Subject: Small air cylinders for our assembly stations

Hello,

We build assembly stations for a large appliance maker, who reopens our prices every year. Each station uses two small double-acting air cylinders side by side. We need a slim pen-type cylinder whose front end is a block that bolts flat to our plate. We would take 10,000 pairs a year. This is a cheap product, and price decides. A worn cylinder is swapped whole, never repaired.

The stroke is 50 mm, +1/0. At 0.5 MPa we need 39 N theoretical push and at least 30 N pull, for no more than 0.05 litres of free air swept per double stroke. It moves 2 kg along its axis at 150 mm/s, sometimes vertically, with the load on our own guide. With 80 g it must reach 800 mm/s. We throttle the exhaust. Working pressure goes up to 0.7 MPa, proof pressure is 1.2 MPa. It must bear 10 N sideways at the extended rod tip and 50 N sideways at the rear end.

Our plates are already drilled: two screws 12 mm apart, 8 mm behind the block's front face, either M3 from above or M4 from below. The axis lies 8 mm above the plate. The retracted rod tip is 20 mm ahead of the block, with 15 mm of M4 x 0.7 thread and two nuts. Both ports are M5 x 0.8 and face up; our fittings have a face gasket and a stud up to 4 mm long.

Without fittings, nothing, screw heads included, may stand more than 18 mm above the plate. Behind the block the body must pass through a 16 mm circle. Retracted length as delivered is 140 mm at most, and mass 50 g each.

We strap magnetic switches to the outside to sense the piston. The halls run from -20 to 70 °C, with damp air and wiping with mild cleaners, so the body and rod must not rust.

Regards,
Purchasing, station components

# The design

**What the loads come to**

- Lifting 2 kg takes 2 × 9.8 = 20 N, about half of the 39 N push and 60% of the 33 N pull.
- The moving parts weigh about 14 g. At 800 mm/s with 80 g the blow is ½ × 0.094 × 0.8² = 0.030 J. With 2 kg at 150 mm/s it is 0.023 J. I size the stops for 0.035 J.
- 50 N at the rear cover acts 80 mm behind the block: 4 N·m on the front seam.
- Proof pressure pushes each cover off with 1.2 × 78.5 = 94 N, so side load governs the body.

The two cylinders are identical and independent. The layout sets the second 37 mm to the side and 1 mm forward, turned by 2°.

**Bore, closure and stops**

| Choice | Option | Result at the brief's limits |
|---|---|---|
| Bore | 8 mm | 25 N push: too weak |
| | **10 mm** | 39 N push; (78.5 + 66) mm² × 50.5 mm × 6 = 0.044 litres per double stroke |
| | 12 mm | 57 N, but 0.065 litres: too much air |
| Closing the barrel | M2 tie rods | Rods touching an 11 mm tube, with 4 mm nuts, need a 17 mm circle: too big |
| | Screwed covers | A 0.3 mm deep thread leaves 0.2 mm of a 0.5 mm wall; the 50 N load bends it at 222 MPa, over twice the full wall's stress, before any notch effect |
| | **Rolled seams** | Full wall, no extra pieces; cannot be reopened, which the brief accepts |
| End stops | Air cushions | A spear, a seal and a needle screw more at each end: too dear for a 0.035 J blow |
| | **Elastomer bumpers** | 2 mm of length in all |

A 4 mm rod leaves 66 mm² on the pulling side, so 33 N. A 5 mm rod would give 29 N and miss the target.

The length between the covers' shoulders adds up to 75 mm: two spigots of 5.2, bumpers of 0.8 and 1.2, a piston stack of 12.1, and 50.5 of travel.

**A body that bears 50 N at its far end**

The barrel is 11 × 10 mm stainless tube. Pressure alone would allow less wall: 1.2 × 10 / (2 × 0.5) = 12 MPa. Bending gives 4,000 N·mm / 41.4 mm³ = 97 MPa in the straight tube. Type 316 stays non-magnetic after cold drawing, so outside switches can see the magnet.

Each tube end is turned in by 40° onto a cone on the cover's spigot and butts on a solid step. A 0.45 mm lip of the cover is swaged over it. Hook and step carry the load; an O-ring 8 × 1, squeezed 20%, holds the air. The covers are 6061 in the soft T4 temper so that the lip can be formed. Steel would bring the front cover from 14 g to about 41 g and break the mass limit.

**The mounting block**

The block is 19.5 × 19 × 16 mm. An M3 head is 3 mm high and would reach 19 mm on top of it, so the heads sink into 4 mm deep notches, milled open to the sides. The 3.3 mm hole that clears an M3 screw is also the tapping drill for M4, so one hole serves both ways of mounting.

**Guiding the rod without a bush**

A bush with a 1 mm wall would leave 1 mm of metal to the M4 threads and add a piece. The rod therefore runs directly in the anodised cover, on a land 8.4 mm long. The second support is an acetal wear ring on the piston stack.

With 10 N at the extended tip, the lever is 75 mm ahead of the land's front edge and 32 mm behind it. The ring takes 10 × 75 / 32 = 23 N and the land 33 N, or 33 / (4 × 8.4) = 1 MPa on average, and more at its front edge. The plays let the rod tilt 0.07 / 32 = 0.002 before the ring bears. The land alone would allow 0.06 / 8.4 = 0.007, so the rod does not wedge. Bending in the shank is 750 / 6.0 = 125 MPa. The thinner tail would see 23 × 9.1 / 1.46 = 143 MPa if it carried the ring's moment alone.

**Piston, magnet and stops**

Piston and magnet holder clamp a ring magnet between them, with a lip seal on each. They sit on a 2.46 mm tail of the rod, whose hollow end is flared into the holder. An M2.5 nut would stand 2 mm into the rear bumper's path or lengthen the holder. Retaining compound seals the joint against leakage from chamber to chamber.

I estimate 0.3 kN at most on the front bumper. Taken wholly by the hollow tail, that is 300 / 3.21 mm² = 93 MPa, under half the yield of annealed 304 (205 MPa at least). The rivet's life under repeated blows is to be tested. Both bumpers have three radial slots, so that air reaches the whole piston when it starts from rest.

**Air paths**

The front port opens into a 5 mm relief round the rod. A 1.5 mm axial hole enters the rear port below the fitting's stud. This is the narrowest steady passage: 78.5 × 0.8 / 1.767 = 36 m/s at top speed, well below the speed of sound. Hoses go straight to the two top ports. There are no cables in the cylinder.

**Pieces and processes at 20,000 cylinders a year**

| Piece | Material | Process | What it asks of the shape |
|---|---|---|---|
| Front cover | Aluminium 6061-T4 | Sawn profile, turned, milled, anodised | Bevels come with the profile; notches open to the sides |
| Rear cover | Aluminium 6061-T4 | Sawn square bar, turned, drilled, anodised | Flats come from the bar |
| Barrel | Stainless 316 | Drawn tube, sawn, faced, polished, rolled | Bore stays as drawn |
| Rod | Stainless 304 | Turned from wire, thread rolled, shank ground | Only the shank is ground |
| Piston | Stainless 303 | Turned | Round throughout |
| Magnet holder | Aluminium 6061-T6 | Turned | Round, countersunk for the rivet |
| Bumpers | TPU | Injection moulded | Slots open on one face |
| Wear ring | Acetal | Injection moulded | Split, to spring on |

Bought parts are the lip seals, O-rings, magnet with its rubber washer, nuts and thread protector. The seals are nitrile, for -20 to 70 °C.

**Assembly and service**

1. Feed the rod seal, pinched flat, through the front cover's 4.6 mm mouth. Fit the O-ring.
2. Pass the rod in from the front, tail first, so that its thread never meets the seal.
3. Add bumper, piston, seal, and holder with magnet. Flare the tail, then fit the second seal and the wear ring.
4. Slide on the barrel and the rear cover with its bumper and O-ring. Line up the ports and roll both seams.
5. Leak test, then fit the nuts, greased in their threads, and the protector.

Service is replacement: two screws, two fittings, the load on the rod and the strapped switches.

**Check against the brief**

| Target | Verdict |
|---|---|
| Stroke 50 mm, +1/0 | 50.5 mm between unloaded bumpers; squeeze and tolerances to be tested |
| 39 N push, 30 N pull at 0.5 MPa | Met: 39 and 33 N, theoretical |
| 0.05 litres swept | Met: 0.044 |
| 2 kg at 150 mm/s; 80 g at 800 mm/s | Within the 0.035 J sizing; speed and bumper life to be tested. Safe vertical use is missed until the guide has a lock |
| 0.7 MPa working, 1.2 MPa proof | Tube holds proof pressure: 12 MPa against a yield of at least 205 MPa; seams to be tested |
| 10 N at the tip | Rod holds a single load: 143 MPa in bending, yield at least 205 MPa. Fatigue at the tail's sharp foot is still to be worked out; if it governs, the foot needs a fillet. Wear of the land to be tested |
| 50 N at the rear | Tube holds: 97 MPa, or 102 MPa with the load at the very end, half the yield; seams to be tested |
| Screws, axis, rod thread, ports | Met: screws 12 mm apart and 8 mm back, axis 8 mm up, rod tip 20 mm ahead with 15 mm of M4 x 0.7, ports M5 x 0.8 facing up. The flats leave room for a seat of only 7.4 mm at the front port and 7.2 mm at the rear one, so the seal of the fittings' gaskets is to be tested. The buyer has to name their outside diameter; larger ones need more flat length behind the front port and a wider flat at the rear one |
| 18 mm height, 16 mm circle, 140 mm length | Met: 16, 14 and 124.7 mm |
| 50 g each | Met by estimate: 43 g |
| Outside switches | Magnet and non-magnetic barrel fitted; switching to be tested |
| -20 to 70 °C | To be tested |
| No rust on body and rod | Stainless and anodised; to be tested. The nuts are stainless too, as nickel-plated steel can rust where a spanner marks it. Grease keeps them from seizing on the stainless thread |
| Low price | Not shown: pieces, bought parts and assembly have to be costed before release |

Trade-offs and open points:

- There is no wiper, so dirt on the rod reaches the seal.
- Bumpers do not adjust; the exhaust throttles must limit the blow.
- Pulling 2 kg upward with 10 N of side load leaves 33 − 20 − 8 = 5 N for seal friction (friction coefficient 0.15). The guide must carry the side load, which leaves 13 N; seal friction has to be measured against that.
- With both ports vented, only seal friction holds the rod, so a 2 kg load on a vertical guide can fall on someone's hands. Before release, vertical stations need a lock on that guide that closes by itself when the air is cut. The guide is the buyer's, so the lock's type and place have to be worked out with them. It must hold at least 20 N of load and 55 N from air trapped at 0.7 MPa, 75 N in all.
- The inner nut has just 2 mm of thread where it is drawn. Both nuts must sit at least 1 mm further forward before they are tightened.

The model has no lock on the guide.

design.py (build123d, millimetres) builds the pieces and their assembly, and ends with product, the parts list, where each made piece names the folder of its shop programs. Its other words: bodies: what moves as one, the first standing still; joins: how the copies of a body hold; joints: a tree, each at 0 in the pose drawn; flexible: thin and springy; stops: copies that meet at the end of a range; cables: drawn only; order: each copy with the way it comes from, and how far; show: about six seconds of the product at work; stands: false if it is held, hung or bolted down; mounted: what a wall, door or bench holds; set: formed after fitting; yearly: how many are made in a year; spec: the ratings, loads, sizes and flows of such a product; drives: what moves each axis; tools: tool points with their payload.

FILE: design.py
"""Block-mount pen cylinder, double acting, 10 mm bore x 50 mm stroke, with piston magnet: a pair, side by side."""
from math import cos, pi, radians, sin, tan

from build123d import *


# Cylinder
BORE = 10
STROKE = 50
SHOULDER_GAP = 25 + STROKE
FAR_UNIT_X, FAR_UNIT_Y, FAR_UNIT_TURN = 1, 37, -2  # where the second cylinder lies
EDGE, SMALL_EDGE, FINE_EDGE = 0.3, 0.2, 0.1
DRILL_POINT = 118
TAP_LEAD = 2.5  # pitches that a tap goes past the full thread

# Ports: M5 x 0.8, ISO 261, for fittings with a face gasket and a stud up to 4 long
PORT_D, PORT_PITCH = 5, 0.8
PORT_DRILL = PORT_D - PORT_PITCH
PORT_MOUTH = 5.6
PORT_CHIP_ROOM = 1.3  # drilled below the tap's tip

# Barrel and its rolled seams: each tube end is hooked onto a cone of the spigot and butts on a solid step under the cover's lip.
# Hook and step carry the load; an O-ring in the spigot holds the air.
TUBE_D = 11
TUBE_WALL = (TUBE_D - BORE) / 2
TUBE_LEAD_L, TUBE_LEAD_ANGLE = 0.4, 20  # eases the seals into the bore
TUBE_LEAD = TUBE_LEAD_L * tan(radians(TUBE_LEAD_ANGLE))
SEAM_ANGLE = 40
SEAM_BEND = 2.6  # from a cover's shoulder to where the tube turns in
SEAM_RUN = 1.2  # length of tube under the lip
LIP_T = 0.45
LIP_TIP, LIP_ROOT = 0.1, 1.7  # down the cone from the bend
FLANK_ANGLE, ROLLER_NOSE = 15, 0.2  # the roller's steep side, and the root that it leaves
COLLAR_D = TUBE_D  # the lip is swaged from it; its foot stays as a low ring on the shoulder
SPIGOT_L = 5.2
SPIGOT_D = BORE - 0.05  # slip fit in the tube after anodising
SPIGOT_LEAD = 0.3
GASKET_BORE, GASKET_CORD = 8, 1  # O-ring 8 x 1, drawn free
GASKET_GROOVE_D, GASKET_GROOVE_W = 8.4, 1.3  # 20% squeeze, 75% fill
GASKET_GROOVE_S = SEAM_BEND + 0.5  # from the shoulder
GASKET_S = GASKET_GROOVE_S + GASKET_GROOVE_W / 2

# Front cover
BLOCK_L, BLOCK_W, BLOCK_H = 19.5, 19, 16
BLOCK_BEVEL = 0.8
MOUNT_X, MOUNT_PITCH = 8, 12
MOUNT_HOLE = 3.3  # passes an ISO 4762 M3 screw from above
MOUNT_THREAD, MOUNT_THREAD_PITCH, MOUNT_THREAD_L = 4, 0.7, 7  # M4 from below
MOUNT_TAPPED_L = MOUNT_THREAD_L + TAP_LEAD * MOUNT_THREAD_PITCH
NOTCH_W, NOTCH_DEPTH, NOTCH_EDGE = 6.5, 4, 0.2
FRONT_PORT_X = 15.5
MOUTH_D = 4.6  # passes the rod seal pinched flat, 3.6 x 2.1 over its lips
GLAND_X, GLAND_W, GLAND_D = 1.5, 2.5, 7
GUIDE_LEAD_D, GUIDE_LEAD_ANGLE = 4.3, 60  # eases the guide's loaded edge
RELIEF_X, RELIEF_D = 13, 5  # air passage round the rod
FRONT_PORT_TAPPED_L = (BLOCK_H - RELIEF_D) / 2 + 3 * PORT_PITCH  # full thread right through to the passage
FRONT_PORT_DEPTH = FRONT_PORT_TAPPED_L + PORT_CHIP_ROOM

# Rear cover
REAR_L, REAR_FLATS, REAR_D = 9.5, 12, 14
REAR_PORT_X = 5  # from the rear face
REAR_PORT_THREAD_L = 4.5  # full thread
REAR_PORT_TAPPED_L = REAR_PORT_THREAD_L + TAP_LEAD * PORT_PITCH
REAR_PORT_DEPTH = REAR_PORT_TAPPED_L + PORT_CHIP_ROOM
POCKET_D, POCKET_DEPTH = 3, 6
LINK_D, LINK_DEPTH = 1.5, 9  # axial hole from the pocket into the port, below the fitting's stud
RECESS_D, RECESS_DEPTH = 7.2, 1.2  # flat floor without a centre boss
CATCH_D, CATCH_L = 6.6, 0.5  # lip that keeps the bumper

ROD_D, ROD_PITCH = 4, 0.7
SHANK_D = ROD_D - 0.06
ROD_OUT = 20
ROD_THREAD_L, NECK_END, NECK_D = 15, 16.5, 3
TIP_CHAMFER = 0.5
SHANK_LEAD = 0.8
SEAT_DEPTH = 1.5  # the shank enters the piston so far
SHOULDER_LEAD = 0.3  # eases the shank, tail first, through the rod seal
TAIL_HOLE = 2.5  # leaves 5.3 mm2 of shoulder, good for 1.2 kN
TAIL_D = TAIL_HOLE - 0.04  # retaining compound fills the play
RIVET_D, RIVET_ANGLE = 3.5, 60
RIVET_L = (RIVET_D - TAIL_HOLE) / 2 / tan(radians(RIVET_ANGLE / 2))
RIVET_BORE, RIVET_BORE_L = 1.4, 1.5  # the tail's end is hollow, so that it flares under about 0.4 kN

# Piston and magnet holder
PISTON_D, PISTON_L = BORE - 0.4, 3.6  # the wear ring keeps the metal off the bore
PISTON_COUNTERBORE = ROD_D
GROOVE_D, GROOVE_W = 7, 2.4
PISTON_LAND = (PISTON_L - GROOVE_W) / 2
HOLDER_L = 8.5
HUB_L = 2.6
HOLDER_GROOVE_Z, WEAR_GROOVE_Z = 3.2, 6.1
WEAR_T, WEAR_W, WEAR_SPLIT = 0.8, 1.7, 1
WEAR_PLAY = 0.08  # in the bore, on the diameter
WEAR_GROOVE_D, WEAR_GROOVE_W = BORE - WEAR_PLAY - 2 * WEAR_T, 1.8
MAGNET_D, MAGNET_BORE, MAGNET_L = 9, 5, 2
HUB_D = MAGNET_BORE - 0.1
WASHER_D, WASHER_T = 8, 0.8  # drawn free, squeezed to 0.6

# Bumpers: the rated blow and the full thrust squeeze each by a third, with 0.3 kN at most
FRONT_BUMPER_D, FRONT_BUMPER_T, FRONT_PAD_D = 9, 1.2, 8.6
FRONT_BUMPER_BORE = 3.7  # drawn free, stretched onto the shank
REAR_BUMPER_BORE, REAR_BUMPER_PROUD = POCKET_D, 0.8
REAR_PAD_D = CATCH_D - 0.2
AIR_SLOTS, AIR_SLOT_W, AIR_SLOT_DEPTH = 3, 1, 0.4  # let air past a bumper at rest
SLOT_TURN = 180 / AIR_SLOTS  # how the slots and the wear ring's split lie

# Lip seals, drawn free
SEAL_H, SEAL_HEEL = 2.1, 0.9
SEAL_LIP, SEAL_SQUEEZE, SEAL_HEEL_PLAY = 0.45, 0.15, 0.05

# Nuts and thread protector
NUT_FLATS, NUT_T = 7, 3
NUT_X = 4
NUT_TURNS = ((15, 35), (0, 35))
CAP_L, CAP_MOUTH_D, CAP_TOP_D, CAP_ROUND = 9, 6.1, 5.3, 1.5
CAP_WALL = 0.7
CAP_GRIP_D, CAP_GRIP_L = ROD_D - 0.2, 4  # the thread's crests bite into it
CAP_PIP_D, CAP_PIP_DEPTH = 1.2, 0.15

# Places along the axis, from the block's front face, rod retracted
AXIS_Z = BLOCK_H / 2
REAR_SHOULDER_X = -BLOCK_L - SHOULDER_GAP
HOLDER_X = REAR_SHOULDER_X + SPIGOT_L + REAR_BUMPER_PROUD + HOLDER_L
PISTON_X = HOLDER_X + PISTON_L
TRAVEL = round(-BLOCK_L - SPIGOT_L - FRONT_BUMPER_T - PISTON_X, 1)  # bumper to bumper: the middle of the stroke's +1/0
SHOULDER_Z = ROD_OUT - PISTON_X + SEAT_DEPTH  # from the rod's tip
ROD_L = ROD_OUT - HOLDER_X + HOLDER_L

# Air
RATED_MPA, PEAK_MPA, PROOF_MPA = 0.5, 0.7, 1.2
PISTON_AREA = pi * BORE**2 / 4
RATED_N, PEAK_N = round(RATED_MPA * PISTON_AREA), round(PEAK_MPA * PISTON_AREA)
TOP_SPEED = 800
ROD_SIDE_N, BARREL_SIDE_N = 10, 50  # what the rod's tip and the rear cover bear sideways

ON_BASE = (Align.CENTER, Align.CENTER, Align.MIN)


def on_seam(down, out):
    """(distance from the shoulder, radius) of a point so far down the seam's cone and so far out from the tube's inside."""
    a = radians(SEAM_ANGLE)
    return SEAM_BEND - down * cos(a) - out * sin(a), BORE / 2 - down * sin(a) + out * cos(a)


def on_flank(radius):
    """The point at that radius on the steep side of the rolled V groove."""
    root_s, root_r = on_seam(LIP_ROOT, TUBE_WALL + LIP_T)
    return root_s - ROLLER_NOSE - (radius - root_r) * tan(radians(FLANK_ANGLE)), radius


def rolled_lip():
    """From the tube's end face, over the lip, across the root of the V groove."""
    outside = TUBE_WALL + LIP_T
    root = on_seam(LIP_ROOT, outside)
    return [on_seam(SEAM_RUN, TUBE_WALL), on_seam(LIP_TIP, TUBE_WALL), on_seam(LIP_TIP, outside), root, on_flank(root[1])]


def spigot_outline():
    """From the spigot's end on the axis, over its lead-in, down the cone that the tube is rolled onto."""
    r = SPIGOT_D / 2
    cone_top = on_seam((BORE / 2 - r) / sin(radians(SEAM_ANGLE)), 0)
    return [(SPIGOT_L, 0), (SPIGOT_L, r - SPIGOT_LEAD * tan(radians(30))), (SPIGOT_L - SPIGOT_LEAD, r), cone_top, on_seam(SEAM_RUN, 0)]


def seam_outline(lip):
    """Spigot, lip and collar, from the axis to the cover's shoulder."""
    return [*spigot_outline(), *(lip or rolled_lip()), on_flank(COLLAR_D / 2), (0, COLLAR_D / 2)]


def gasket_groove():
    """Half section of the O-ring's groove, with its edges broken."""
    near, far, root, top = GASKET_GROOVE_S, GASKET_GROOVE_S + GASKET_GROOVE_W, GASKET_GROOVE_D / 2, SPIGOT_D / 2
    return [(near - 2 * FINE_EDGE, top + FINE_EDGE), (near, top - FINE_EDGE), (near, root), (far, root), (far, top - FINE_EDGE), (far + 2 * FINE_EDGE, top + FINE_EDGE)]


def rear_shoulder():
    """The rear cover's shoulder falls away from the collar toward the corners, and ends in a chamfer."""
    r = REAR_D / 2 - EDGE
    s = (COLLAR_D / 2 - r) * tan(radians(FLANK_ANGLE))
    return [(s, r), (s - EDGE, r + EDGE)]


def point_length(d):
    return d / 2 / tan(radians(DRILL_POINT / 2))


def drilled(d, depth):
    """Half section of a blind hole that ends in the drill's point."""
    return [(0, 0), (0, d / 2), (depth, d / 2), (depth + point_length(d), 0)]


def make_front_cover(lip=None):
    """Origin on the rod's axis in the front face; the spigot points to -x, the port to +z."""
    top = BLOCK_H / 2
    sides = (-1, 1)
    with BuildPart() as cover:
        # block with broken edges
        Box(BLOCK_L, BLOCK_W, BLOCK_H, align=(Align.MAX, Align.CENTER, Align.CENTER))
        chamfer(cover.edges(), EDGE)
        # the extruded profile bevels the two upper long edges
        with BuildSketch(Plane.YZ) as profile:
            Rectangle(BLOCK_W, BLOCK_H)
            chamfer(profile.vertices().group_by(Axis.Y)[-1], BLOCK_BEVEL)
        extrude(amount=-BLOCK_L, mode=Mode.INTERSECT)
        # spigot, lip and collar, with the O-ring's groove
        with BuildSketch(Plane((-BLOCK_L, 0, 0), x_dir=(-1, 0, 0), z_dir=(0, 0, 1))):
            Polygon(*seam_outline(lip), (0, 0), align=None)
            Polygon(*gasket_groove(), align=None, mode=Mode.SUBTRACT)
        revolve(axis=Axis.X)
        # mouth, seal groove and rod guide, with no sharp edge on the seal's way
        with BuildSketch(Plane((0, 0, 0), x_dir=(-1, 0, 0), z_dir=(0, 0, 1))):
            mouth_r, guide_x = MOUTH_D / 2, GLAND_X + GLAND_W
            lead_l = (GUIDE_LEAD_D - ROD_D) / 2 / tan(radians(GUIDE_LEAD_ANGLE / 2))
            mouth = [(0, mouth_r + EDGE), (EDGE, mouth_r), (GLAND_X - FINE_EDGE, mouth_r), (GLAND_X, mouth_r + FINE_EDGE)]
            gland = [(GLAND_X, GLAND_D / 2), (guide_x, GLAND_D / 2)]
            guide = [(guide_x, GUIDE_LEAD_D / 2), (guide_x + lead_l, ROD_D / 2), (BLOCK_L, ROD_D / 2)]
            Polygon(*[(0, 0), *mouth, *gland, *guide, (BLOCK_L, 0)][::-1], align=None)
        revolve(axis=Axis.X, mode=Mode.SUBTRACT)
        # air passage round the rod
        with BuildSketch(Plane((-BLOCK_L - SPIGOT_L, 0, 0))):
            Polygon(*drilled(RELIEF_D, BLOCK_L + SPIGOT_L - RELIEF_X)[::-1], align=None)
            Polygon((0, 0), (RELIEF_D / 2 + SMALL_EDGE, 0), (0, RELIEF_D / 2 + SMALL_EDGE), align=None)
        revolve(axis=Axis.X, mode=Mode.SUBTRACT)
        # counterbores, open to the sides
        for side in sides:
            with BuildSketch(Plane.XY.offset(top)):
                with Locations((-MOUNT_X, side * MOUNT_PITCH)):
                    SlotCenterToCenter(MOUNT_PITCH, NOTCH_W, rotation=90)
            extrude(amount=-NOTCH_DEPTH, mode=Mode.SUBTRACT)
            with BuildSketch(Plane.XY.offset(top)):
                with Locations((-MOUNT_X, side * MOUNT_PITCH)):
                    SlotCenterToCenter(MOUNT_PITCH, NOTCH_W + 2 * NOTCH_EDGE, rotation=90)
            extrude(amount=-2 * NOTCH_EDGE, taper=45, mode=Mode.SUBTRACT)
        # mounting holes, tapped from below
        with Locations(*[(-MOUNT_X, side * MOUNT_PITCH / 2, top - NOTCH_DEPTH) for side in sides]):
            CounterSinkHole(MOUNT_HOLE / 2, MOUNT_HOLE / 2 + EDGE, BLOCK_H, 90)
        with Locations(*[Location((-MOUNT_X, side * MOUNT_PITCH / 2, -top), (180, 0, 0)) for side in sides]):
            CounterSinkHole(MOUNT_THREAD / 2, MOUNT_THREAD / 2 + EDGE, MOUNT_TAPPED_L, 90)
        # port
        with Locations((-FRONT_PORT_X, 0, top)):
            CounterSinkHole(PORT_D / 2, PORT_MOUTH / 2, FRONT_PORT_TAPPED_L, 90)
            Hole(PORT_DRILL / 2, FRONT_PORT_DEPTH)
    return cover.part


def make_rear_cover(lip=None):
    """Origin on the axis at the shoulder; the spigot points to +x, the port to +z."""
    with BuildPart() as cover:
        # turned body, spigot, lip and collar, with the O-ring's groove
        with BuildSketch():
            Polygon(*seam_outline(lip), *rear_shoulder(), (-REAR_L, REAR_D / 2), (-REAR_L, 0), align=None)
            Polygon(*gasket_groove(), align=None, mode=Mode.SUBTRACT)
        revolve(axis=Axis.X)
        # flats of the square bar
        with BuildSketch(Plane.YZ):
            Rectangle(REAR_FLATS, REAR_FLATS)
        extrude(amount=REAR_L, both=True, mode=Mode.INTERSECT)
        chamfer(cover.faces().sort_by(Axis.X)[0].edges(), EDGE)
        # bumper recess behind its catch, air pocket and axial hole
        with BuildSketch(Plane((SPIGOT_L, 0, 0), x_dir=(-1, 0, 0), z_dir=(0, 0, 1))):
            corner = (Align.MIN, Align.MIN)
            Rectangle(CATCH_L, CATCH_D / 2, align=corner)
            Polygon((0, 0), (EDGE, 0), (EDGE, CATCH_D / 2), (0, CATCH_D / 2 + EDGE), align=None)
            with Locations((CATCH_L, 0)):
                Rectangle(RECESS_DEPTH - CATCH_L, RECESS_D / 2, align=corner)
            Polygon(*drilled(POCKET_D, POCKET_DEPTH)[::-1], align=None)
            Polygon(*drilled(LINK_D, LINK_DEPTH)[::-1], align=None)
        revolve(axis=Axis.X, mode=Mode.SUBTRACT)
        # port
        with Locations((REAR_PORT_X - REAR_L, 0, REAR_FLATS / 2)):
            CounterSinkHole(PORT_D / 2, PORT_MOUTH / 2, REAR_PORT_TAPPED_L, 90)
            Hole(PORT_DRILL / 2, REAR_PORT_DEPTH)
    return cover.part


def make_barrel():
    """Along z from the front cover's shoulder, with both ends rolled in."""
    knee = on_seam(-TUBE_WALL * tan(radians(SEAM_ANGLE / 2)), TUBE_WALL)
    end = [on_seam(0, 0), on_seam(SEAM_RUN - TUBE_LEAD_L, 0), on_seam(SEAM_RUN, TUBE_LEAD), on_seam(SEAM_RUN, TUBE_WALL), knee]
    with BuildPart() as barrel:
        with BuildSketch(Plane.XZ):
            Polygon(*[(r, s) for s, r in end], *[(r, SHOULDER_GAP - s) for s, r in end[::-1]], align=None)
        revolve(axis=Axis.Z)
    return barrel.part


def make_rod(spare=None):
    """Along z from the tip; with spare, the tail is straight and so much longer, as it is before it is flared."""
    end = ROD_L + (spare or 0)
    with BuildPart() as rod:
        # threaded nose
        Cylinder(ROD_D / 2, ROD_THREAD_L, align=ON_BASE)
        chamfer(rod.edges().sort_by(Axis.Z)[0], TIP_CHAMFER)
        # neck, and the shank with a lead-in at each end
        with Locations((0, 0, ROD_THREAD_L)):
            Cylinder(NECK_D / 2, NECK_END - ROD_THREAD_L, align=ON_BASE)
        with Locations((0, 0, NECK_END)):
            Cone(NECK_D / 2, SHANK_D / 2, SHANK_LEAD, align=ON_BASE)
        with Locations((0, 0, NECK_END + SHANK_LEAD)):
            Cylinder(SHANK_D / 2, SHOULDER_Z - SHOULDER_LEAD - NECK_END - SHANK_LEAD, align=ON_BASE)
        with Locations((0, 0, SHOULDER_Z - SHOULDER_LEAD)):
            Cone(SHANK_D / 2, SHANK_D / 2 - FINE_EDGE, SHOULDER_LEAD, align=ON_BASE)
        # tail
        with Locations((0, 0, SHOULDER_Z)):
            Cylinder(TAIL_D / 2, end - SHOULDER_Z, align=ON_BASE)
        if spare is None:
            with Locations((0, 0, ROD_L - RIVET_L)):
                Cone(TAIL_HOLE / 2, RIVET_D / 2, RIVET_L, align=ON_BASE)
                Cone(RIVET_BORE / 2, (RIVET_BORE + RIVET_D - TAIL_HOLE) / 2, RIVET_L, align=ON_BASE, mode=Mode.SUBTRACT)
        else:
            chamfer(rod.edges().sort_by(Axis.Z)[-1], SMALL_EDGE)
        # hollow of the rivet
        with BuildSketch(Plane((0, 0, end), x_dir=(0, 0, -1), z_dir=(0, 1, 0))):
            Polygon(*drilled(RIVET_BORE, RIVET_BORE_L + end - ROD_L)[::-1], align=None)
        revolve(axis=Axis.Z, mode=Mode.SUBTRACT)
    return rod.part


def make_piston():
    """Along z from the face that carries the front bumper."""
    with BuildPart() as piston:
        Cylinder(PISTON_D / 2, PISTON_L, align=ON_BASE)
        chamfer(piston.edges().filter_by(GeomType.CIRCLE), EDGE)
        # seal groove
        with BuildSketch(Plane.XY.offset(PISTON_LAND)):
            Circle(BORE / 2)
            Circle(GROOVE_D / 2, mode=Mode.SUBTRACT)
        extrude(amount=GROOVE_W, mode=Mode.SUBTRACT)
        # seat of the rod's shoulder, with lead-ins
        with Locations(Location((0, 0, 0), (180, 0, 0))):
            CounterSinkHole(PISTON_COUNTERBORE / 2, PISTON_COUNTERBORE / 2 + EDGE, SEAT_DEPTH, 90)
        with Locations(Location((0, 0, SEAT_DEPTH), (180, 0, 0))):
            CounterSinkHole(TAIL_HOLE / 2, TAIL_HOLE / 2 + FINE_EDGE, PISTON_L, DRILL_POINT)
    return piston.part


def make_magnet_holder():
    """Along z from the end of the hub that carries the magnet."""
    with BuildPart() as holder:
        with Locations((0, 0, HUB_L)):
            Cylinder(PISTON_D / 2, HOLDER_L - HUB_L, align=ON_BASE)
        chamfer(holder.edges().filter_by(GeomType.CIRCLE), EDGE)
        Cylinder(HUB_D / 2, HUB_L, align=ON_BASE)
        chamfer(holder.edges().sort_by(Axis.Z)[0], SMALL_EDGE)
        # grooves for the seal and the wear ring
        for z, d, width in ((HOLDER_GROOVE_Z, GROOVE_D, GROOVE_W), (WEAR_GROOVE_Z, WEAR_GROOVE_D, WEAR_GROOVE_W)):
            with BuildSketch(Plane.XY.offset(z)):
                Circle(BORE / 2)
                Circle(d / 2, mode=Mode.SUBTRACT)
            extrude(amount=width, mode=Mode.SUBTRACT)
        # bore with a lead-in, and the countersink for the flared tail
        with Locations(Location((0, 0, 0), (180, 0, 0))):
            CounterSinkHole(TAIL_HOLE / 2, TAIL_HOLE / 2 + EDGE, HOLDER_L, 90)
        with Locations((0, 0, HOLDER_L)):
            CounterSinkHole(TAIL_HOLE / 2, RIVET_D / 2, HOLDER_L, RIVET_ANGLE)
    return holder.part


def make_front_bumper():
    """Along z from the pad that meets the front cover."""
    with BuildPart() as bumper:
        Cylinder(FRONT_PAD_D / 2, AIR_SLOT_DEPTH, align=ON_BASE)
        with PolarLocations(FRONT_PAD_D / 4, AIR_SLOTS):
            Box(FRONT_PAD_D / 2, AIR_SLOT_W, AIR_SLOT_DEPTH, align=ON_BASE, mode=Mode.SUBTRACT)
        with Locations((0, 0, AIR_SLOT_DEPTH)):
            Cylinder(FRONT_BUMPER_D / 2, FRONT_BUMPER_T - AIR_SLOT_DEPTH, align=ON_BASE)
        with Locations(Location((0, 0, 0), (180, 0, 0))):
            CounterSinkHole(FRONT_BUMPER_BORE / 2, FRONT_BUMPER_BORE / 2 + EDGE, FRONT_BUMPER_T, 90)
    return bumper.part


def make_rear_bumper():
    """Along z from the pad that meets the magnet holder; the foot lies behind the cover's catch."""
    foot_z = REAR_BUMPER_PROUD + CATCH_L
    with BuildPart() as bumper:
        with Locations((0, 0, foot_z)):
            Cylinder(RECESS_D / 2, RECESS_DEPTH - CATCH_L, align=ON_BASE)
        chamfer(bumper.edges().sort_by(Axis.Z)[-1], EDGE)
        Cylinder(REAR_PAD_D / 2, foot_z, align=ON_BASE)
        with PolarLocations(REAR_PAD_D / 4, AIR_SLOTS):
            Box(REAR_PAD_D / 2, AIR_SLOT_W, AIR_SLOT_DEPTH, align=ON_BASE, mode=Mode.SUBTRACT)
        Hole(REAR_BUMPER_BORE / 2)
    return bumper.part


def make_wear_ring():
    with BuildPart() as ring:
        with BuildSketch():
            Circle(WEAR_GROOVE_D / 2 + WEAR_T)
            Circle(WEAR_GROOVE_D / 2, mode=Mode.SUBTRACT)
            Rectangle(BORE, WEAR_SPLIT, align=(Align.MIN, Align.CENTER), mode=Mode.SUBTRACT)
        extrude(amount=WEAR_W)
    return ring.part


def lip_seal(inside_d, outside_d):
    """A U seal for the gap between two diameters: heel on z = 0, lips toward +z."""
    inner, outer = inside_d / 2, outside_d / 2
    middle = (inner + outer) / 2
    flank = [(SEAL_HEEL_PLAY, 0), (SEAL_HEEL_PLAY, SEAL_HEEL), (-SEAL_SQUEEZE, SEAL_H - EDGE), (0, SEAL_H), (SEAL_LIP - SEAL_SQUEEZE, SEAL_H)]
    with BuildPart() as seal:
        with BuildSketch(Plane.XZ):
            Polygon(*[(inner + r, z) for r, z in flank], (middle, SEAL_HEEL), *[(outer - r, z) for r, z in flank[::-1]], align=None)
        revolve(axis=Axis.Z)
    return seal.part


def make_rod_seal():
    return lip_seal(ROD_D, GLAND_D)


def make_piston_seal():
    return lip_seal(GROOVE_D, BORE)


def make_tube_gasket():
    with BuildPart() as gasket:
        Torus((GASKET_BORE + GASKET_CORD) / 2, GASKET_CORD / 2)
    return gasket.part


def make_magnet():
    with BuildPart() as magnet:
        Cylinder(MAGNET_D / 2, MAGNET_L, align=ON_BASE)
        Hole(MAGNET_BORE / 2)
        chamfer(magnet.edges().filter_by(GeomType.CIRCLE), SMALL_EDGE)
    return magnet.part


def make_magnet_washer():
    with BuildPart() as washer:
        Cylinder(WASHER_D / 2, WASHER_T, align=ON_BASE)
        Hole(MAGNET_BORE / 2)
    return washer.part


def make_rod_nut():
    """Hexagon nut M4, chamfered 30 degrees and countersunk on both faces."""
    face_r, corner_r = NUT_FLATS / 2 - 0.1, NUT_FLATS / 2 / cos(radians(30))
    drop = (corner_r - face_r) * tan(radians(30))
    with BuildPart() as nut:
        with BuildSketch():
            RegularPolygon(NUT_FLATS / 2, 6, major_radius=False)
        extrude(amount=NUT_T)
        with BuildSketch(Plane.XZ):
            Polygon((0, 0), (face_r, 0), (corner_r + 0.01, drop), (corner_r + 0.01, NUT_T - drop), (face_r, NUT_T), (0, NUT_T), align=None)
        revolve(axis=Axis.Z, mode=Mode.INTERSECT)
        Hole(ROD_D / 2)
        chamfer(nut.edges().filter_by(GeomType.CIRCLE).filter_by(lambda edge: edge.radius < ROD_D / 2 + EDGE), SMALL_EDGE)
    return nut.part


def make_thread_protector():
    """Along z from the closed end."""
    with BuildPart() as cap:
        Cone(CAP_TOP_D / 2, CAP_MOUTH_D / 2, CAP_L, align=ON_BASE)
        fillet(cap.edges().sort_by(Axis.Z)[0], CAP_ROUND)
        fillet(cap.edges().sort_by(Axis.Z)[-1], SMALL_EDGE)
        # the inside grips the thread's crests, and opens toward the mouth
        with BuildSketch(Plane.XZ):
            grip_r = CAP_GRIP_D / 2
            Polygon((0, CAP_WALL), (grip_r - TIP_CHAMFER, CAP_WALL), (grip_r, CAP_WALL + TIP_CHAMFER), (grip_r, CAP_WALL + CAP_GRIP_L), (CAP_MOUTH_D / 2 - CAP_WALL, CAP_L), (0, CAP_L), align=None)
        revolve(axis=Axis.Z, mode=Mode.SUBTRACT)
        Cylinder(CAP_PIP_D / 2, CAP_PIP_DEPTH, align=ON_BASE, mode=Mode.SUBTRACT)
    return cap.part


# Each cylinder's frame: on its axis, in the block's front face
FRAMES = (Pos(0, 0, AXIS_Z), Pos(FAR_UNIT_X, FAR_UNIT_Y, AXIS_Z) * Rot(0, 0, FAR_UNIT_TURN))


def rearward(x, turn=0):
    """A round piece with its z toward the rear cover."""
    return Pos(x, 0, 0) * Rot(turn, 0, 0) * Rot(0, -90, 0)


def forward(x):
    return Pos(x, 0, 0) * Rot(0, 90, 0)


if __name__ == "__main__":
    front_cover, rear_cover, barrel, rod = make_front_cover(), make_rear_cover(), make_barrel(), make_rod()
    piston, holder, magnet, washer = make_piston(), make_magnet_holder(), make_magnet(), make_magnet_washer()
    front_bumper, rear_bumper, wear_ring = make_front_bumper(), make_rear_bumper(), make_wear_ring()
    rod_seal, piston_seal, nut, protector = make_rod_seal(), make_piston_seal(), make_rod_nut(), make_thread_protector()
    gasket, gasket_places = make_tube_gasket(), (rearward(-BLOCK_L - GASKET_S), forward(REAR_SHOULDER_X + GASKET_S))
    seal_places = (forward(PISTON_X - PISTON_LAND - GROOVE_W), rearward(HOLDER_X - HOLDER_GROOVE_Z))
    assembly = Compound(children=[
        *[unit * front_cover for unit in FRAMES],  # Front cover
        *[unit * rearward(-GLAND_X) * rod_seal for unit in FRAMES],  # Rod seal
        *[unit * place * gasket for unit in FRAMES for place in gasket_places],  # Tube gasket
        *[unit * rearward(-BLOCK_L) * barrel for unit in FRAMES],  # Barrel
        *[unit * Pos(REAR_SHOULDER_X, 0, 0) * rear_cover for unit in FRAMES],  # Rear cover
        *[unit * rearward(REAR_SHOULDER_X + SPIGOT_L + REAR_BUMPER_PROUD, SLOT_TURN) * rear_bumper for unit in FRAMES],  # Rear bumper
        *[unit * rearward(ROD_OUT) * rod for unit in FRAMES],  # Rod
        *[unit * rearward(PISTON_X + FRONT_BUMPER_T, SLOT_TURN) * front_bumper for unit in FRAMES],  # Front bumper
        *[unit * rearward(PISTON_X) * piston for unit in FRAMES],  # Piston
        *[unit * rearward(HOLDER_X) * magnet for unit in FRAMES],  # Magnet
        *[unit * rearward(HOLDER_X - MAGNET_L) * washer for unit in FRAMES],  # Magnet washer
        *[unit * rearward(HOLDER_X) * holder for unit in FRAMES],  # Magnet holder
        *[unit * place * piston_seal for unit in FRAMES for place in seal_places],  # Piston seal
        *[unit * rearward(HOLDER_X - WEAR_GROOVE_Z - (WEAR_GROOVE_W - WEAR_W) / 2, SLOT_TURN) * wear_ring for unit in FRAMES],  # Wear ring
        *[unit * rearward(NUT_X + (k + 1) * NUT_T, turn) * nut for unit, turns in zip(FRAMES, NUT_TURNS) for k, turn in enumerate(turns)],  # Rod nut
        *[unit * rearward(ROD_OUT + CAP_WALL) * protector for unit in FRAMES],  # Thread protector
    ])

UNITS = (1, 2)


def spot(n, x, y=0, z=0):
    """A point of cylinder n in the product's frame."""
    return list((FRAMES[n - 1] * Pos(x, y, z)).position)


def along(n, sense=1):
    """The way that the rod of cylinder n extends, or with -1 retracts."""
    return list(FRAMES[n - 1].x_axis.direction * sense)


def pair(piece, n):
    """The two copies that cylinder n has of a piece."""
    return f"{piece}-{2 * n - 1}", f"{piece}-{2 * n}"


def tapped(d, pitch, x, y, z, length):
    return {"male": False, "d": d, "pitch": pitch, "from": [x, y, z], "to": [x, y, z + length]}


def put(copy, way, travel):
    return {"put": [copy], "from": way, "travel": travel}


def assembly_steps(n):
    (front_seal, rear_seal), (inner_nut, outer_nut) = pair("Piston seal", n), pair("Rod nut", n)
    front_gasket, rear_gasket = pair("Tube gasket", n)
    front, rear = along(n), along(n, -1)
    return [
        {"group": f"holder {n}", "steps": [
            {"put": [f"Magnet holder-{n}"]},
            put(f"Magnet washer-{n}", front, 10),
            put(f"Magnet-{n}", front, 10)]},
        {"group": f"rear end {n}", "steps": [
            {"put": [f"Rear cover-{n}"]},
            put(rear_gasket, front, 10),
            put(f"Rear bumper-{n}", front, 10)]},
        put(f"Front cover-{n}", [0, 0, 1], 30),
        # The greased seal is pinched flat, fed through the mouth by an inserting sleeve, and set round in its groove by a plain mandrel.
        put(f"Rod seal-{n}", front, 10),
        put(front_gasket, rear, 10),
        # The rod enters from the front, tail first under a fitting cone and the way the lip leans: its thread never meets the seal.
        put(f"Rod-{n}", front, 100),
        put(f"Front bumper-{n}", rear, 20),
        put(f"Piston-{n}", rear, 20),
        put(front_seal, rear, 20),
        # The tail is flared orbitally once the holder is on; a collet on the shank, just ahead of the bumper, takes the thrust.
        put(f"@holder {n}", rear, 20),
        put(rear_seal, rear, 15),
        put(f"Wear ring-{n}", rear, 10),
        put(f"Barrel-{n}", rear, 80),
        # With both ports lined up, a first roller necks each tube end onto its cone; a second then swages the lip onto it.
        put(f"@rear end {n}", rear, 15),
        # The nuts are greased in their threads: dry stainless can seize on stainless.
        put(inner_nut, front, 20),
        put(outer_nut, front, 20),
        put(f"Thread protector-{n}", front, 15)]


product = {
    "name": "Block-mount pen cylinder 10 x 50, double acting, a pair",
    "yearly": 10000,
    "pieces": {
        # both covers are in the riveting temper, for their lips
        "Front cover": {"folder": "front_cover", "material": "aluminium 6061-T4", "finish": "anodised aluminium", "set": True,
                        "threads": [tapped(PORT_D, PORT_PITCH, -FRONT_PORT_X, 0, BLOCK_H / 2, -FRONT_PORT_TAPPED_L),
                                    *(tapped(MOUNT_THREAD, MOUNT_THREAD_PITCH, -MOUNT_X, side * MOUNT_PITCH / 2, -BLOCK_H / 2, MOUNT_TAPPED_L) for side in (-1, 1))]},
        "Rear cover": {"folder": "rear_cover", "material": "aluminium 6061-T4", "finish": "anodised aluminium", "set": True,
                       "threads": [tapped(PORT_D, PORT_PITCH, REAR_PORT_X - REAR_L, 0, REAR_FLATS / 2, -REAR_PORT_TAPPED_L)]},
        "Barrel": {"folder": "barrel", "material": "stainless steel 316", "finish": "polished stainless steel", "set": True},
        "Rod": {"folder": "rod", "material": "stainless steel 304", "finish": "stainless steel", "set": True,
                "threads": [{"male": True, "d": ROD_D, "pitch": ROD_PITCH, "from": [0, 0, 0], "to": [0, 0, ROD_THREAD_L]}]},
        "Piston": {"folder": "piston", "material": "stainless steel 303", "finish": "stainless steel"},
        "Magnet holder": {"folder": "magnet_holder", "material": "aluminium 6061-T6", "finish": "aluminium"},
        "Front bumper": {"folder": "front_bumper", "material": "TPU", "finish": "#d8c890 plastic"},
        "Rear bumper": {"folder": "rear_bumper", "material": "TPU", "finish": "#d8c890 plastic"},
        "Wear ring": {"folder": "wear_ring", "material": "acetal (POM)", "finish": "white plastic", "flexible": True},
        "Rod seal": {"bought": "pneumatic U-cup lip seal 4 x 7 x 2.1, NBR 70", "material": "rubber NBR", "finish": "black rubber", "grams": 0.05},
        "Piston seal": {"bought": "pneumatic U-cup lip seal 7 x 10 x 2.1, NBR 70", "material": "rubber NBR", "finish": "black rubber", "grams": 0.08},
        "Tube gasket": {"bought": f"ORING {GASKET_BORE}x{GASKET_CORD}", "material": "rubber NBR", "finish": "black rubber"},
        "Magnet": {"bought": "ring magnet NdFeB N35 9 x 5 x 2, axial, nickel plated", "material": "NdFeB", "finish": "nickel", "grams": 0.65},
        "Magnet washer": {"bought": "rubber washer 5 x 8 x 0.8, NBR 70", "material": "rubber NBR", "finish": "black rubber", "grams": 0.03},
        "Rod nut": {"bought": "hexagon nut M4, 7 across flats x 3, stainless steel A2", "material": "stainless steel 304", "finish": "stainless steel", "grams": 0.7,
                    "threads": [tapped(ROD_D, ROD_PITCH, 0, 0, 0, NUT_T)]},
        "Thread protector": {"bought": "push-on thread protection cap for M4, LDPE", "material": "LDPE", "finish": "#2f62b8 plastic", "grams": 0.2},
    },
    "bodies": {
        "frame": [*(f"{piece}-{n}" for n in UNITS for piece in ("Front cover", "Rod seal", "Barrel", "Rear cover", "Rear bumper")),
                  *(gasket for n in UNITS for gasket in pair("Tube gasket", n))],
        **{f"rod {n}": [*(f"{piece}-{n}" for piece in ("Rod", "Front bumper", "Piston", "Magnet", "Magnet washer", "Magnet holder", "Wear ring", "Thread protector")),
                        *pair("Rod nut", n)] for n in UNITS},
        **{f"piston seals {n}": list(pair("Piston seal", n)) for n in UNITS},
    },
    "joins": [[f"{a}-{n}", f"{b}-{n}", how] for n in UNITS for a, b, how in (
        ("Barrel", "Front cover", "crimp"),
        ("Barrel", "Rear cover", "crimp"),
        ("Rod", "Magnet holder", "stake"),
        # anaerobic retaining compound, on degreased seats primed with its activator, seals 12 mm of rod; shoulder and rivet take the blows
        ("Rod", "Piston", "glue"),
        ("Rod", "Magnet holder", "glue"),
        ("Front bumper", "Rod", "press"),
        ("Rear bumper", "Rear cover", "snap"),
        ("Wear ring", "Magnet holder", "snap"),
        ("Thread protector", "Rod", "press"))],
    "joints": [joint for n in UNITS for joint in (
        {"name": f"stroke {n}", "type": "slide", "on": "frame", "moves": f"piston seals {n}", "at": spot(n, HOLDER_X), "axis": along(n), "range": [0, TRAVEL]},
        {"name": f"rod spin {n}", "type": "hinge", "on": f"piston seals {n}", "moves": f"rod {n}", "at": spot(n, HOLDER_X), "axis": along(n)})],
    "stops": [stop for n in UNITS for stop in (
        {"joint": f"stroke {n}", "at": 0, "between": [f"Magnet holder-{n}", f"Rear bumper-{n}"]},
        {"joint": f"stroke {n}", "at": TRAVEL, "between": [f"Front bumper-{n}", f"Front cover-{n}"]})],
    # Air acts on the whole piston with its seals. These are the pushing forces; it pulls with 33 N at 0.5 MPa and 46 N at 0.7 MPa
    "drives": [{"joint": f"stroke {n}", "by": [f"Barrel-{n}", pair("Piston seal", n)[1]], "rated": RATED_N, "peak": PEAK_N, "speed": TOP_SPEED, "brake": False} for n in UNITS],
    # The payload is pushed, pulled or lifted along the axis; a guide of the user's carries any side load.
    # As on every cylinder with plain bumpers, load and speed are rated apart and the blow limits them together: the user's meter-out
    # valves keep it to 0.035 J, which is 2 kg at 180 mm/s, or 0.1 kg at top speed.
    "tools": [{"on": f"Rod-{n}", "at": spot(n, ROD_OUT), "payload_kg": 2} for n in UNITS],
    "order": [step for n in UNITS for step in assembly_steps(n)],
    "show": [
        {"move": {"stroke 1": TRAVEL}, "seconds": 0.8},
        {"move": {"stroke 2": TRAVEL}, "seconds": 0.8},
        {"move": {"stroke 1": 0}, "seconds": 0.8},
        {"move": {"stroke 2": 0}, "seconds": 0.8},
        {"move": {"stroke 1": TRAVEL, "stroke 2": TRAVEL}, "seconds": 1.4},
        {"move": {"stroke 1": 0, "stroke 2": 0}, "seconds": 1.4}],
    "stands": False,
    "mounted": [f"Front cover-{n}" for n in UNITS],  # in use each block is bolted to a machine with the user's two screws
    # Supply: filtered air, 0.15 to 0.7 MPa, from an outside 5/2 valve and dump valve. The rear port extends the rod, the front port
    # retracts it. There is nothing electric; the user's reed switches sense the piston's magnet through the barrel.
    "cables": [],
    "spec": {
        "grams": 86,
        "mates": [[f"{cover}-{n}", "M5"] for n in UNITS for cover in ("Front cover", "Rear cover")] + [[f"Rod-{n}", "M4"] for n in UNITS],
        "work": [{"drive": f"stroke {n}", "by": "fluid", "out": f"stroke {n}", "travel": TRAVEL, "newtons": round(0.7 * RATED_N), "rated": RATED_N} for n in UNITS],
        "loads": [load for n in UNITS for load in (
            {"in": f"Barrel-{n}", "bar": 10 * PROOF_MPA},
            {"on": f"Rod-{n}", "newtons": PEAK_N, "way": along(n, -1), "at": spot(n, ROD_OUT)},
            {"on": f"Rod-{n}", "newtons": ROD_SIDE_N, "way": [0, 0, -1], "at": spot(n, ROD_OUT)},
            {"on": f"Rear cover-{n}", "newtons": BARREL_SIDE_N, "way": [0, 0, -1], "at": spot(n, REAR_SHOULDER_X - REAR_L / 2)})],
        "flows": [{"of": "air", "bar": 10 * PEAK_MPA, "in": port, "out": chamber, "bore": 1.2} for n in UNITS for port, chamber in (
            (spot(n, -FRONT_PORT_X, 0, BLOCK_H / 2 - 1), spot(n, PISTON_X + STROKE / 2, 0, (BORE + ROD_D) / 4)),
            (spot(n, REAR_SHOULDER_X - REAR_L + REAR_PORT_X, 0, REAR_FLATS / 2 - 1), spot(n, REAR_SHOULDER_X + SPIGOT_L - RECESS_DEPTH / 2)))],
    },
}
